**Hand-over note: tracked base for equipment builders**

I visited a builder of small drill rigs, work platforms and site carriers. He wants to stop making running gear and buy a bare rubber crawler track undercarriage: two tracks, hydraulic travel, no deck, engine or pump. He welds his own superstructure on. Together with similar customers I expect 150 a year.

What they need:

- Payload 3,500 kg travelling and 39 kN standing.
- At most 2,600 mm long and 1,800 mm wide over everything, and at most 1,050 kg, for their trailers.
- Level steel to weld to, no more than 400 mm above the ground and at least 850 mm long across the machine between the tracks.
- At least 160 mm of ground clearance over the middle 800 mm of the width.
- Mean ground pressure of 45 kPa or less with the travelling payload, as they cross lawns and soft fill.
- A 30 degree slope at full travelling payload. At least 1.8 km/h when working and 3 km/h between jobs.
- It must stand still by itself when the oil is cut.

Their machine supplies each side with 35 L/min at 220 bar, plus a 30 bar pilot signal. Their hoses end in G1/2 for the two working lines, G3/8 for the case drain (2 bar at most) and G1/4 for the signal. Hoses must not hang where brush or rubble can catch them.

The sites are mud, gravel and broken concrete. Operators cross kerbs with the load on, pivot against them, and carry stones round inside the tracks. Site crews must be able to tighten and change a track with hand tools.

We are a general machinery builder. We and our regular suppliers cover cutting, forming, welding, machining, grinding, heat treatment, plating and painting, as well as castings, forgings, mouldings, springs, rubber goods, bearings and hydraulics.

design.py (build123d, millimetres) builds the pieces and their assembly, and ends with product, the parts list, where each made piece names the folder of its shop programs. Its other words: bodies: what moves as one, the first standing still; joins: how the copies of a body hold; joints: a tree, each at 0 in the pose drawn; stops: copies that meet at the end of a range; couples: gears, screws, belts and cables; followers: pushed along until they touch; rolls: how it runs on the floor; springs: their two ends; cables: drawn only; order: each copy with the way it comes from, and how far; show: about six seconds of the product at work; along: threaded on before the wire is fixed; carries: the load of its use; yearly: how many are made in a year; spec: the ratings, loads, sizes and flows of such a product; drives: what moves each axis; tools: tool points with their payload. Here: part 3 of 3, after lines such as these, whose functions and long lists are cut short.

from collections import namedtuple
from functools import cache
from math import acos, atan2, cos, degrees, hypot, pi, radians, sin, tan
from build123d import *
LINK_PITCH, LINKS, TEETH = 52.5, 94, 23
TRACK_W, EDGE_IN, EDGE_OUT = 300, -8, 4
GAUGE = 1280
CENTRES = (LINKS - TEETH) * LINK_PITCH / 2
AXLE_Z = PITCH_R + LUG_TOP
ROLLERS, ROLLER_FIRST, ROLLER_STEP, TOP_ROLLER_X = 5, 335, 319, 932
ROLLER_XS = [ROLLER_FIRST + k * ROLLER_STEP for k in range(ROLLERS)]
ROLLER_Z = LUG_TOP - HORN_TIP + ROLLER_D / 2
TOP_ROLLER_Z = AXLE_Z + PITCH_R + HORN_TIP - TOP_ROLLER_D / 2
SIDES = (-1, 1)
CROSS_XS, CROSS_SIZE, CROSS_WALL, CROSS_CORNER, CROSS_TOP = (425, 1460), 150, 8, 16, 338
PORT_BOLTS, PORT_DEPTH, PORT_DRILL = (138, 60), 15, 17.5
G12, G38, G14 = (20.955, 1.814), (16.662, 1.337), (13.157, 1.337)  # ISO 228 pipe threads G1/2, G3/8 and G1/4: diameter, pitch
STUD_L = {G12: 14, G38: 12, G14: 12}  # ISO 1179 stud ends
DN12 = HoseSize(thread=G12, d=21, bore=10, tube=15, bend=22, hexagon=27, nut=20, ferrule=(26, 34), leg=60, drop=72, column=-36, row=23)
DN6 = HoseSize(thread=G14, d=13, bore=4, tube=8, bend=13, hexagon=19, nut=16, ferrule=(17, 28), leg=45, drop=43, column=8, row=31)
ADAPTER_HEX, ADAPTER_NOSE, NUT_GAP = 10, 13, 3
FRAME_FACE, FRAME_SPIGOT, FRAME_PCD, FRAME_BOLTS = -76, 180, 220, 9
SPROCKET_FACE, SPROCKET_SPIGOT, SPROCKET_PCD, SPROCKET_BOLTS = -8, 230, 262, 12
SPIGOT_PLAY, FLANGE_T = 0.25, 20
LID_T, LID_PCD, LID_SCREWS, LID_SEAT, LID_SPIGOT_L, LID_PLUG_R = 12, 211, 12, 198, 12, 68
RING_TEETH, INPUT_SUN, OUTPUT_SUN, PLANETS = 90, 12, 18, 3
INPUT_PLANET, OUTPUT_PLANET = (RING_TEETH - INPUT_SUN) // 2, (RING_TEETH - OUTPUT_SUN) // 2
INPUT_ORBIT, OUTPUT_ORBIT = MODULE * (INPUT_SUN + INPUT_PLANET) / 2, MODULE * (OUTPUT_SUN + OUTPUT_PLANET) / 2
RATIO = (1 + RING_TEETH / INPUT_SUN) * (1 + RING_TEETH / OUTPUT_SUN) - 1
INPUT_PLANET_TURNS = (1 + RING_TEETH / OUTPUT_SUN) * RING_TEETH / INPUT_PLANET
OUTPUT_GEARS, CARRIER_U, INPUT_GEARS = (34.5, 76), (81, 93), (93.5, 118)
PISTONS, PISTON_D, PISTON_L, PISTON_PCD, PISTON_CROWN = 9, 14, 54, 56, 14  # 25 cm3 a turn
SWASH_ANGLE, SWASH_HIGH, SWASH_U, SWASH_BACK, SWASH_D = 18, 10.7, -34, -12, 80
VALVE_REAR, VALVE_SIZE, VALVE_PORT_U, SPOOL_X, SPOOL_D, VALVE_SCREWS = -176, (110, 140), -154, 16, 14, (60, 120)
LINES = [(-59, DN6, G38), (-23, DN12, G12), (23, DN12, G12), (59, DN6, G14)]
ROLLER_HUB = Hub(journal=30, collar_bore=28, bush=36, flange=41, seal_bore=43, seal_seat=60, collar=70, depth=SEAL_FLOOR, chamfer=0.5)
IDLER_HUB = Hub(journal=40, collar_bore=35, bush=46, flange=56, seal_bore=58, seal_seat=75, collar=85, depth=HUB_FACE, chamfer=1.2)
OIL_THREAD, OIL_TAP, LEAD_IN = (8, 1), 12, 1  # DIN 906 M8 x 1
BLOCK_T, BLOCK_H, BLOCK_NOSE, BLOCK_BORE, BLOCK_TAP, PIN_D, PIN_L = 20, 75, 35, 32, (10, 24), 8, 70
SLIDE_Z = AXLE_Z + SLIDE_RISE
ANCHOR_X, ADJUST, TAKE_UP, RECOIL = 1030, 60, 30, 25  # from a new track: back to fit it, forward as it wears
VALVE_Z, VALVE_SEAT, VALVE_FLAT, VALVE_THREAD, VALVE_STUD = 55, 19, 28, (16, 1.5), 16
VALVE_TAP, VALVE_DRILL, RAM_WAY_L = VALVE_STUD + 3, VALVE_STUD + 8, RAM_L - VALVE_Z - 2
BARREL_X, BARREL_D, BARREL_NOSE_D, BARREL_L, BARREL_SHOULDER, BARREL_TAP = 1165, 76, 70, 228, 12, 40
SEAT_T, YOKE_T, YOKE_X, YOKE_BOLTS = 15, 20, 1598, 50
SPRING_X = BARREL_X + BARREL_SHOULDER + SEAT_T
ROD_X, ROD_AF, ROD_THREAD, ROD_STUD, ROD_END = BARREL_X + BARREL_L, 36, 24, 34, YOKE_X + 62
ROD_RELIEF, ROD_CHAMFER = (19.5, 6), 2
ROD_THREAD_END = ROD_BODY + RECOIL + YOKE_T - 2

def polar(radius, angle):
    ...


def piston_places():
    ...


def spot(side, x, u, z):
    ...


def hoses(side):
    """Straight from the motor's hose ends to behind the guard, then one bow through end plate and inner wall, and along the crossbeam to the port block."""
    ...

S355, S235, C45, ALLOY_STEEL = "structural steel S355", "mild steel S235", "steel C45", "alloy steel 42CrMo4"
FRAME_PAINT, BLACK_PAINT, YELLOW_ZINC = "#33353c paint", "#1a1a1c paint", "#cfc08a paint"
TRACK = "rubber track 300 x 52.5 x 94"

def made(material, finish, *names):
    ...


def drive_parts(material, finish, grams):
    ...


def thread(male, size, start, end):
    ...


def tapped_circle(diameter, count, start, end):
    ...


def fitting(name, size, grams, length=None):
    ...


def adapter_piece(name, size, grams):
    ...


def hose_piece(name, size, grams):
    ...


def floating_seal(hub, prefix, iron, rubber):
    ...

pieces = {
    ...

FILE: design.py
    **made(C45, "blackened steel", "Collar", "Idler collar", "Slide block", "Seal sleeve", "Tie rod"),
    **made(C45, "steel", "Roller shaft", "Top roller shaft"),
    **made(ALLOY_STEEL, "steel", "Idler shaft"),  # quenched and tempered bar: it bears twice the track's pull
    **made("stainless steel 304", "steel", "Roller shim"),
    **made(C45, "chrome", "Ram"),
    **made("phosphor bronze", "bronze", "Bush", "Idler bush"),
    **made("spring steel", BLACK_PAINT, "Recoil spring"),
    **made(S355, FRAME_PAINT, "Roller saddle"),
    "Track": {"bought": TRACK, "material": "rubber NR", "finish": "#55554f rubber", "grams": 57000},
    "Core chain": {"bought": TRACK, "material": "steel", "finish": "steel", "grams": 70000},
    **drive_parts("ductile iron", BLACK_PAINT, {"Spindle": 15000, "Drum": 20000, "Gearbox lid": 3500, "Valve block": 4900}),
    **drive_parts("steel", "blackened steel", {"Lid screw": 13, "Lid plug": 15, "Valve block screw": 29, "Ring nut": 220, "Brake spring": 120, "Planet retainer": 300}),
    **drive_parts("steel", "steel", {"Main inner ring": 480, "Main outer ring": 440, "Spindle seal ring": 380, "Drum seal ring": 380, "Output planet": 950, "Input planet": 700,
                                     "Output needle bearing": 90, "Input needle bearing": 55, "Output sun": 310, "Carrier": 1200, "Motor shaft": 640, "Motor bearing": 70,
                                     "Cylinder block": 1700, "Piston": 48, "Swash plate": 740, "Swash ball": 7, "Speed piston": 27, "Counterbalance spool": 70,
                                     "Spool spring": 6, "Spool cap": 19, "Speed spool": 5, "Shock valve": 55, "Brake piston": 910, "Brake plate": 80}),
    **drive_parts("phosphor bronze", "bronze", {"Valve plate": 140, "Friction disc": 80}),
    **drive_parts("rubber NBR", "black rubber", {"Lid O-ring": 5, "Shaft seal": 6}),
    **floating_seal(ROLLER_HUB, "", 42, 9),
    **floating_seal(IDLER_HUB, "idler ", 55, 12),
    "Top bearing inner ring": {"bought": "BEARING 6004"},  # 2RS, greased for life
    "Top bearing outer ring": {"bought": "BEARING 6004"},
    "Lip seal": {"bought": "radial shaft seal 25 x 42 x 7", "material": "rubber NBR", "finish": "black rubber", "grams": 10},
    "Ram seal": {"bought": "polyurethane U cup rod seal 45 x 55 x 8, 400 bar", "material": "TPU", "finish": "blue rubber", "grams": 5},
    "Wiper": {"bought": "polyurethane wiper 45 x 53 x 4", "material": "TPU", "finish": "blue rubber", "grams": 4},
    "Guide ring": {"bought": "split guide ring 45 x 48 x 9.7", "material": "acetal (POM)", "finish": "black plastic", "grams": 3, "flexible": True},
    "Grease valve": fitting("track adjuster grease valve M16 x 1.5", VALVE_THREAD, 100, VALVE_STUD),
    "Large adapter": adapter_piece("G1/2", DN12, 85),
    "Small adapter": adapter_piece("G1/4", DN6, 40),
    "Large hose end": hose_piece("DN12 G1/2, 45 degrees, long", DN12, 210),
    "Large hose elbow": hose_piece("DN12 G1/2, 90 degrees", DN12, 200),
    "Small hose end": hose_piece("DN6 G1/4, 45 degrees, long", DN6, 80),
    "Small hose elbow": hose_piece("DN6 G1/4, 90 degrees", DN6, 70),
    "Drain port plug": fitting("screw plug G3/8 with sealing ring", G38, 28),
    "Large port plug": fitting("screw plug G1/2 with sealing ring", G12, 45),
    "Small port plug": fitting("screw plug G1/4 with sealing ring", G14, 18),
    "End plate grommet": {"bought": "grommet strip for 20 mm plate, 346 long", "material": "rubber EPDM", "finish": "black rubber", "grams": 38},
    "Wall grommet": {"bought": "grommet strip for 10 mm plate, 266 long", "material": "rubber EPDM", "finish": "black rubber", "grams": 18},
    "Spring pin": {"bought": f"spring pin ISO 8752 {PIN_D} x {PIN_L}", "material": "spring steel", "finish": "blackened steel", "grams": 17},
    "Spring washer": {"bought": "spring washer DIN 127 M16", "material": "spring steel", "finish": YELLOW_ZINC, "grams": 9},
    "Small spring washer": {"bought": "spring washer DIN 127 M8", "material": "spring steel", "finish": "zinc steel", "grams": 2},
    # Screws from M10 up are class 10.9; they and the tie rod's stud are set with thread locker
    "Roller bolt": {"bought": "ISO4017 M16x40 10.9", "finish": YELLOW_ZINC},
    "Roller washer": {"bought": "ISO7089 M16", "finish": YELLOW_ZINC},
    "Top roller bolt": {"bought": "ISO4017 M12x30", "finish": YELLOW_ZINC},
    "Drive bolt": {"bought": "ISO4017 M12x35", "finish": "blackened steel"},
    "Washer M12": {"bought": "ISO7089 M12", "finish": "blackened steel"},
    "Cover bolt": {"bought": "ISO4017 M8x16"},
    "Cover washer": {"bought": "ISO7089 M8"},
    "Yoke screw": {"bought": "ISO4762 M10x40"},
    "Port block screw": {"bought": "ISO4762 M8x40"},
    "Oil plug": fitting("taper plug DIN 906 M8 x 1", OIL_THREAD, 2, OIL_THREAD[0]),
    "Rod washer": {"bought": "ISO7089 M24"},
    "Rod nut": {"bought": "ISO4032 M24"},
    "Lock nut": {"bought": "ISO4035 M24"},
}
pieces["Spindle"]["threads"] = tapped_circle(FRAME_PCD, FRAME_BOLTS, FRAME_FACE, FRAME_FACE + FLANGE_T)
pieces["Drum"]["threads"] = tapped_circle(SPROCKET_PCD, SPROCKET_BOLTS, SPROCKET_FACE, SPROCKET_FACE - FLANGE_T)
pieces["Valve block"]["threads"] = [thread(False, size.thread, (VALVE_SIZE[0] / 2, y, VALVE_PORT_U), (VALVE_SIZE[0] / 2 - PORT_DEPTH, y, VALVE_PORT_U)) for y, size, _ in LINES]
pieces["Ram"]["threads"] = [thread(False, VALVE_THREAD, (0, VALVE_SEAT, VALVE_Z), (0, VALVE_SEAT - VALVE_TAP, VALVE_Z))]
pieces["Barrel"]["threads"] = [thread(False, (ROD_THREAD, 3), (0, 0, BARREL_L), (0, 0, BARREL_L - BARREL_TAP))]
pieces["Tie rod"]["threads"] = [thread(True, (ROD_THREAD, 3), (0, 0, -ROD_STUD), (0, 0, -ROD_RELIEF[1])), thread(True, (ROD_THREAD, 3), (0, 0, ROD_END - ROD_X), (0, 0, ROD_THREAD_END))]

bodies = {"frame": []}

joins, joints, stops, couples, followers, springs, drives_of = [], [], [], [], [], [], []
weld_order, fit_order, finish_order = [], [], []


def named(name, index, count=1, first=0):
    """The copies of a piece that belong to unit number index, which has count of them."""
    return [f"{name}-{first + index * count + k + 1}" for k in range(count)]


def put(names, way=None, travel=None):
    return {"put": names, "from": list(way), "travel": travel} if way else {"put": names}


def hinge(name, on, at, members):
    bodies[name] = members
    joints.append({"name": name, "type": "hinge", "on": on, "moves": name, "at": at, "axis": [0, 1, 0]})


def sealed_hub(prefix, index, wheel, shaft, plug, side, plug_way):
    """Joins the bushes, seals and collars of hub number index; gives its turning copies, its standing ones and its steps of assembly.
    Each half of a seal is pressed into its own seat, in sight, before the collar goes on."""
    bushes, collars, standing, turning, standing_loads, turning_loads = (
        named((prefix + name).capitalize(), index, 2) for name in ("bush", "collar", "standing seal ring", "turning seal ring", "standing load ring", "turning load ring"))
    ways = [(0, side, 0), (0, -side, 0)]
    steps = [put([wheel]), *[put([bush], way, 70) for bush, way in zip(bushes, ways)], put([shaft], ways[0], 170)]
    for k, way in enumerate(ways):
        joins.extend([[bushes[k], wheel, "press"], [collars[k], shaft, "press"], [standing_loads[k], collars[k], "press"], [turning_loads[k], wheel, "press"]])
        steps += [put([turning[k], turning_loads[k]], way, 60),
                  {"group": f"sealed {collars[k]}", "steps": [put([collars[k]]), put([standing[k], standing_loads[k]], ways[1 - k], 40)]}, put([f"@sealed {collars[k]}"], way, 60)]
    return [wheel, *bushes, *turning, *turning_loads, *plug], [shaft, *collars, *standing, *standing_loads], steps + [put(plug, plug_way, 60)]


for i, (side, hand) in enumerate(zip(SIDES, ("right", "left"))):
    one = lambda name: f"{name}-{i + 1}"
    out, inward, forward, back, above, below = (0, side, 0), (0, -side, 0), (1, 0, 0), (-1, 0, 0), (0, 0, 1), (0, 0, -1)

    # Side frame: tacked in a jig, with bulkheads and diaphragms as spacers, and MAG welded with 6 mm fillets.
    # The roller saddles go on first, each set by a stepped plug in its bolt hole with the cut's tight edge to the wall, and have a fillet round their backs only.
    # A guide bar has a fillet along its back, clear of the slide block, and a plug weld on each tenon.
    # The cover tabs go on last, after the drive's seats are milled: the rear one overhangs the inner seat
    walls, tops, bulkheads, tabs = [one("Outer wall"), one("Inner wall")], [one("Rear top plate"), one("Front top plate")], named("Bulkhead", i, 2), named("Cover tab", i, 3)
    crossbeams, caps, diaphragms, gussets = ["Rear crossbeam-1", "Front crossbeam-1"], named("Crossbeam cap", i, 2), named("Diaphragm", i, 2), named("Gusset", i, 2)
    for k, (wall, face, rear) in enumerate(zip(walls, (out, inward), (inward, out))):
        saddles, guides, chevron = named("Roller saddle", 2 * i + k, ROLLERS), named("Guide bar", 2 * i + k, 2), named("Chevron plate", 2 * i + k)
        joins += [[other, wall, "weld"] for other in saddles + guides + chevron + bulkheads + diaphragms + tops + [one("End plate")]] + [[guide, diaphragms[1], "weld"] for guide in guides]
        weld_order.append({"group": f"{hand} wall {k + 1}", "steps": [put([wall]), put(saddles, rear, 40), put(guides, rear, 40), put(chevron, face, 40)]})
    joins += [[one(a), one(b), "weld"] for a, b in (("Rear top plate", "End plate"), ("Drive plate", "End plate"), ("Shroud", "Drive plate"), ("Shroud", "End plate"))]
    joins += [[tab, one("Shroud"), "weld"] for tab in tabs] + [[diaphragm, tops[1], "weld"] for diaphragm in diaphragms]
    joins += [[gusset, one(other), "weld"] for gusset in gussets for other in ("Drive plate", "End plate", "Hose guard")]
    for beam, top, cap, bulkhead in zip(crossbeams, tops, caps, bulkheads):
        joins += [[beam, walls[1], "weld"], [beam, top, "weld"], [cap, beam, "weld"], [cap, top, "weld"], [bulkhead, top, "weld"]]
    weld_order.append({"group": f"{hand} side frame", "steps": [
        put([f"@{hand} wall 1"]), put(bulkheads + diaphragms, inward, 60), put([f"@{hand} wall 2"], inward, 60), put(tops, above, 90), put([one("End plate")], back, 40),
        put([one("Drive plate")], back, 40), put(gussets, back, 40), put([one("Hose guard")], (-1, side, 0), 60), put([one("Shroud")], inward, 110), put(tabs, inward, 40)]})

    # Bottom rollers. Each is jacked up into its saddles, which take the wheel load, before the bolts that keep it there are tightened
    for k, x in enumerate(ROLLER_XS):
        n, name = i * ROLLERS + k, f"{hand} roller {k + 1}"
        turning, _, steps = sealed_hub("", n, f"Roller shell-{n + 1}", f"Roller shaft-{n + 1}", named("Oil plug", n), side, (0, 0, -side))
        hinge(name, "frame", spot(side, x, 0, ROLLER_Z), turning)
        couples.append({"follows": name, "drive": f"{hand} sprocket", "between": [turning[0], one("Sprocket")], "belt": one("Core chain")})
        fit_order += [{"group": name, "steps": steps}, put([f"@{name}"], below, 120)]
    for end, way in enumerate((out, inward)):
        fit_order += [put(named(name, i, 2 * ROLLERS)[end::2], way, 50) for name in ("Roller washer", "Spring washer", "Roller bolt")]
    fit_order += [put(named("Roller shim", i, 2 * ROLLERS), below, 60)]

    # Top roller
    shell, shaft = one("Top roller shell"), one("Top roller shaft")
    inner, outer, seals, sleeves = (named(name, i, 2) for name in ("Top bearing inner ring", "Top bearing outer ring", "Lip seal", "Seal sleeve"))
    hinge(f"{hand} top roller", "frame", spot(side, TOP_ROLLER_X, 0, TOP_ROLLER_Z), [shell, *outer, *seals])
    couples.append({"follows": f"{hand} top roller", "drive": f"{hand} sprocket", "between": [shell, one("Sprocket")], "belt": one("Core chain")})
    joins += [[other, shell, "press"] for other in outer + seals] + [[other, shaft, "press"] for other in inner]
    fit_order += [{"group": f"{hand} top roller", "steps": [
        put([shell]), put([inner[0], outer[0]], out, 40), put([shaft], inward, 170), put([inner[1], outer[1]], inward, 50),
        *[put([name], way, 40) for pair in (seals, sleeves) for name, way in zip(pair, (out, inward))]]}, put([f"@{hand} top roller"], above, 80)]
    for washer, bolt, way in zip(named("Washer M12", i, 2, 2 * (FRAME_BOLTS + SPROCKET_BOLTS)), named("Top roller bolt", i, 2), (out, inward)):
        fit_order += [put([washer], way, 20), put([bolt], way, 45)]
    fit_order += [put(named("Roller shim", i, 2, 4 * ROLLERS), above, 60)]

    # Idler and tensioner. Grease behind a check valve keeps the adjuster's setting, here called "load", and its range ends at the new track, though
    # the stroke goes on by the take-up as that wears
    turning, standing, steps = sealed_hub("idler ", i, one("Idler"), one("Idler shaft"), named("Oil plug", 2 * ROLLERS + i), side, (1, side, 0))
    blocks, pins, yoke_screws = named("Slide block", i, 2), named("Spring pin", i, 2), named("Yoke screw", i, 4)
    adjuster, recoil, idler_axis = f"{hand} adjuster", f"{hand} recoil", spot(side, CENTRES, 0, AXLE_Z)
    bodies[adjuster] = [one(name) for name in ("Barrel", "Ram seal", "Guide ring", "Wiper", "Spring seat", "Recoil spring", "Tie rod", "Rod washer", "Rod nut", "Lock nut")]
    bodies[recoil] = [one("Yoke"), *blocks, *pins, *yoke_screws, *standing]
    joints += [{"name": adjuster, "type": "slide", "on": "frame", "moves": adjuster, "at": spot(side, BARREL_X, 0, SLIDE_Z), "axis": forward, "range": [-ADJUST, 0], "holds_by": "load"},
               {"name": recoil, "type": "slide", "on": adjuster, "moves": recoil, "at": spot(side, YOKE_X, 0, SLIDE_Z), "axis": forward, "range": [-RECOIL, 0]}]
    hinge(f"{hand} idler", recoil, idler_axis, turning)
    couples.append({"follows": f"{hand} idler", "drive": f"{hand} sprocket", "between": [one("Idler"), one("Sprocket")], "belt": one("Core chain")})
    stops += [{"joint": adjuster, "at": -ADJUST, "between": [one("Barrel"), one("Ram")]}, {"joint": adjuster, "at": 0, "between": [one("Idler"), one("Core chain")]},
              {"joint": recoil, "at": -RECOIL, "between": [one("Yoke"), one("Tie rod")]}, {"joint": recoil, "at": 0, "between": [one("Yoke"), one("Rod washer")]}]
    springs.append({"copy": one("Recoil spring"), "from": [adjuster, spot(side, SPRING_X, 0, SLIDE_Z)], "to": [recoil, spot(side, YOKE_X, 0, SLIDE_Z)]})
    joins += [[one(name), one("Barrel"), "snap"] for name in ("Ram seal", "Guide ring", "Wiper")] + [[pin, other, "press"] for pin, block in zip(pins, blocks) for other in (block, one("Idler shaft"))]
    fit_order += [
        {"group": f"{hand} idler", "steps": [*steps, put(blocks[:1], out, 40), put(blocks[1:], inward, 40), put(pins, above, 90)]},
        # A press holds the spring down by its preload while the nuts go on
        {"group": f"{hand} tensioner", "steps": [
            put([one("Barrel")]), *[put([one(name)], back, 50) for name in ("Ram seal", "Guide ring", "Wiper")],
            put([one("Spring seat")], forward, 230), put([one("Tie rod")], forward, 50), put([one("Recoil spring")], forward, 480),
            *[put([one(name)], forward, 80) for name in ("Yoke", "Rod washer", "Rod nut", "Lock nut")],
            put([one("Ram")], back, 130), put([f"@{hand} idler"], forward, 80), put(yoke_screws, back, 50)]},
        put([f"@{hand} tensioner"], forward, 920), put([one("Grease valve")], out, 100)]

    sprocket, motor, carrier, axis = f"{hand} sprocket", f"{hand} motor", f"{hand} carrier", spot(side, 0, 0, AXLE_Z)
    drum = [one("Drum"), one("Gearbox lid"), one("Lid O-ring"), one("Drum seal ring"), *named("Lid screw", i, LID_SCREWS), *named("Lid plug", i, 2), *named("Main outer ring", i, 2)]
    sprocket_fixings = [named(name, i, SPROCKET_BOLTS, 2 * FRAME_BOLTS) for name in ("Washer M12", "Drive bolt")]
    retainers = named("Planet retainer", i, 2)
    hinge(sprocket, "frame", axis, [one("Sprocket"), *drum, *sprocket_fixings[0], *sprocket_fixings[1]])
    hinge(motor, "frame", axis, [one("Motor shaft"), one("Cylinder block"), *named("Friction disc", i, 2)])
    hinge(carrier, "frame", axis, [one("Carrier"), one("Output sun"), retainers[1]])
    unit = [*drum, *bodies[motor], *bodies[carrier], retainers[0]]
    for stage, on, orbit, span, ratio in (("Output", "frame", OUTPUT_ORBIT, OUTPUT_GEARS, RING_TEETH / OUTPUT_PLANET),
                                          ("Input", carrier, INPUT_ORBIT, INPUT_GEARS, INPUT_PLANET_TURNS)):
        for k, members in enumerate(zip(named(f"{stage} planet", i, PLANETS), named(f"{stage} needle bearing", i, PLANETS))):
            name, (x, y) = f"{hand} {stage.lower()} planet {k + 1}", polar(orbit, k * 360 / PLANETS)
            hinge(name, on, spot(side, x, sum(span) / 2, AXLE_Z - side * y), list(members))
            couples.append({"follows": name, "drive": sprocket, "ratio": ratio, "between": [members[0], one("Drum")], "unit": True})
            unit += members
    couples += [{"follows": motor, "drive": f"{hand} input planet 1", "ratio": -RATIO / INPUT_PLANET_TURNS, "between": [one("Motor shaft"), named("Input planet", i, PLANETS)[0]], "unit": True},
                {"follows": carrier, "drive": f"{hand} output planet 1", "ratio": -OUTPUT_PLANET / OUTPUT_SUN, "between": [one("Output sun"), named("Output planet", i, PLANETS)[0]], "unit": True}]
    for k, (piston, place) in enumerate(zip(named("Piston", i, PISTONS), piston_places())):
        name, (x, y, u) = f"{hand} piston {k + 1}", place.position
        stroke = [(way * PISTON_PCD / 2 - x) * tan(radians(SWASH_ANGLE)) + way * 0.2 for way in SIDES]
        bodies[name] = [piston]
        joints.append({"name": name, "type": "slide", "on": motor, "moves": name, "at": spot(side, x, u, AXLE_Z - side * y), "axis": out, "range": stroke})
        followers.append({"joint": name, "between": [piston, one("Swash plate")], "toward": 1})
        unit.append(piston)
    unit += [one(name) for name in ("Spindle", "Ring nut", "Spindle seal ring", "Shaft seal", "Swash plate", "Speed piston", "Valve plate", "Valve block", "Counterbalance spool", "Speed spool", "Brake piston", "Brake spring")]
    unit += [copy for name in ("Spool spring", "Spool cap", "Shock valve") for copy in named(name, i, 2)]
    unit += [copy for name, count in (("Main inner ring", 2), ("Motor bearing", 2), ("Swash ball", 2), ("Valve block screw", 4), ("Brake plate", 3)) for copy in named(name, i, count)]
    # Low gear: 25 cm3 through 50:1, 78% efficient, gives 28 rpm and 3400 N m at 220 bar, 4700 N m at the shock valves' 300 bar. High gear: 48 rpm
    drives_of.append({"joint": sprocket, "by": [one("Spindle"), one("Drum")], "rated": 3400, "peak": 4700, "speed": 288, "brake": True})
    fit_order += [put(unit, out, 300), put(named("Washer M12", i, FRAME_BOLTS), inward, 110), put(named("Drive bolt", i, FRAME_BOLTS), inward, 130),
                  put([one("Sprocket")], out, 180), *[put(names, out, 170) for names in sprocket_fixings]]

    # Hoses, track and covers. The hoses are screwed to the port block on the bench and drawn through to the motor; adapters go in first, with a socket
    both_sizes = lambda name, first=0: named(f"Large {name}", i, 2, first) + named(f"Small {name}", i, 2, first)
    joins += [[one("End plate grommet"), one("End plate"), "snap"], [one("Wall grommet"), walls[1], "snap"]]
    fit_order += [
        put([one("End plate grommet")], forward, 25), put([one("Wall grommet")], out, 25),
        *[{"put": both_sizes(name), "path": [[screwed + 1, 0, 0], [0, -side * 100, 0]]} for name, screwed in (("adapter", STUD_L[G12]), ("hose end", ADAPTER_NOSE))],
        {"group": f"{hand} port block", "steps": [put([one("Port block")]), put(both_sizes("adapter", 4), back, 30), *[put(named(f"{size} hose elbow", i, 2), back, 30) for size in ("Small", "Large")],
                                                  put([*named("Large port plug", i, 2), one("Drain port plug"), one("Small port plug")], forward, 30)]},
        put([f"@{hand} port block"], forward, 100), put(named("Small spring washer", i, 4, 10), forward, 20), put(named("Port block screw", i, 4), forward, 55)]
    # The track is endless, and is levered over sprocket and idler with the adjuster let back, here called "wound"
    cover_fixings = ("Cover washer", "Small spring washer", "Cover bolt")
    finish_order += [{"put": [one("Track"), one("Core chain")], "in_place": "wound"},
                     put([one("Motor cover")], inward, 30), *[put(named(name, i, 3), inward, 30) for name in cover_fixings],
                     put([one("Access plate")], out, 30), *[put(named(name, i, 2, 6), out, 30) for name in cover_fixings]]

weld_order += [put(["@right side frame"]), put(crossbeams, above, 170), put(["@left side frame"], below, 200),
               put(named("Crossbeam cap", 0, 2), (0, -1, 0), 30), put(named("Crossbeam cap", 1, 2), (0, 1, 0), 30)]

product = {
    "name": "Rubber crawler track undercarriage",
    "yearly": 150,
    "pieces": pieces,
    "bodies": bodies,
    "joins": joins,
    "joints": joints,
    "stops": stops,
    "couples": couples,
    "followers": followers,
    "springs": springs,
    "drives": drives_of,
    # Supply, each side, from the host at the port block: A and B, 220 bar and 35 L/min, by two DN12 hoses bent no tighter than 130 mm; their pressure
    # also opens the brake. Case drain, 2 bar at most, and speed pilot, 30 bar, by two DN6 hoses. The host's stop cuts the oil and the brakes close.
    # There are no electrics.
    "cables": [run for side in SIDES for run in hoses(side)],
    "order": weld_order + fit_order + finish_order,
    "tools": [{"on": crossbeams[0], "at": [sum(CROSS_XS) / 2, 0, CROSS_TOP], "payload_kg": 3500}],
    "rolls": {"along": [1, 0, 0], "wheels": []},
    "carries": [{"on": crossbeams, "newtons": 39000}],
    "show": [{"move": {"roll": TEETH * LINK_PITCH, "right sprocket": 360, "left sprocket": 360}, "seconds": 2.5},
             {"move": {"right recoil": -RECOIL, "left recoil": -RECOIL}, "seconds": 0.5},
             {"move": {"right recoil": 0, "left recoil": 0}, "seconds": 0.5},
             {"move": {"roll": 0, "right sprocket": 0, "left sprocket": 0}, "seconds": 2.5}],
    "spec": {"grams": 922000, "size": [CENTRES + 2 * AXLE_Z, GAUGE + TRACK_W, 2 * AXLE_Z], "mates": [["Port block-1", "G1/2"], ["Port block-1", "G3/8"], ["Port block-1", "G1/4"]]},
}
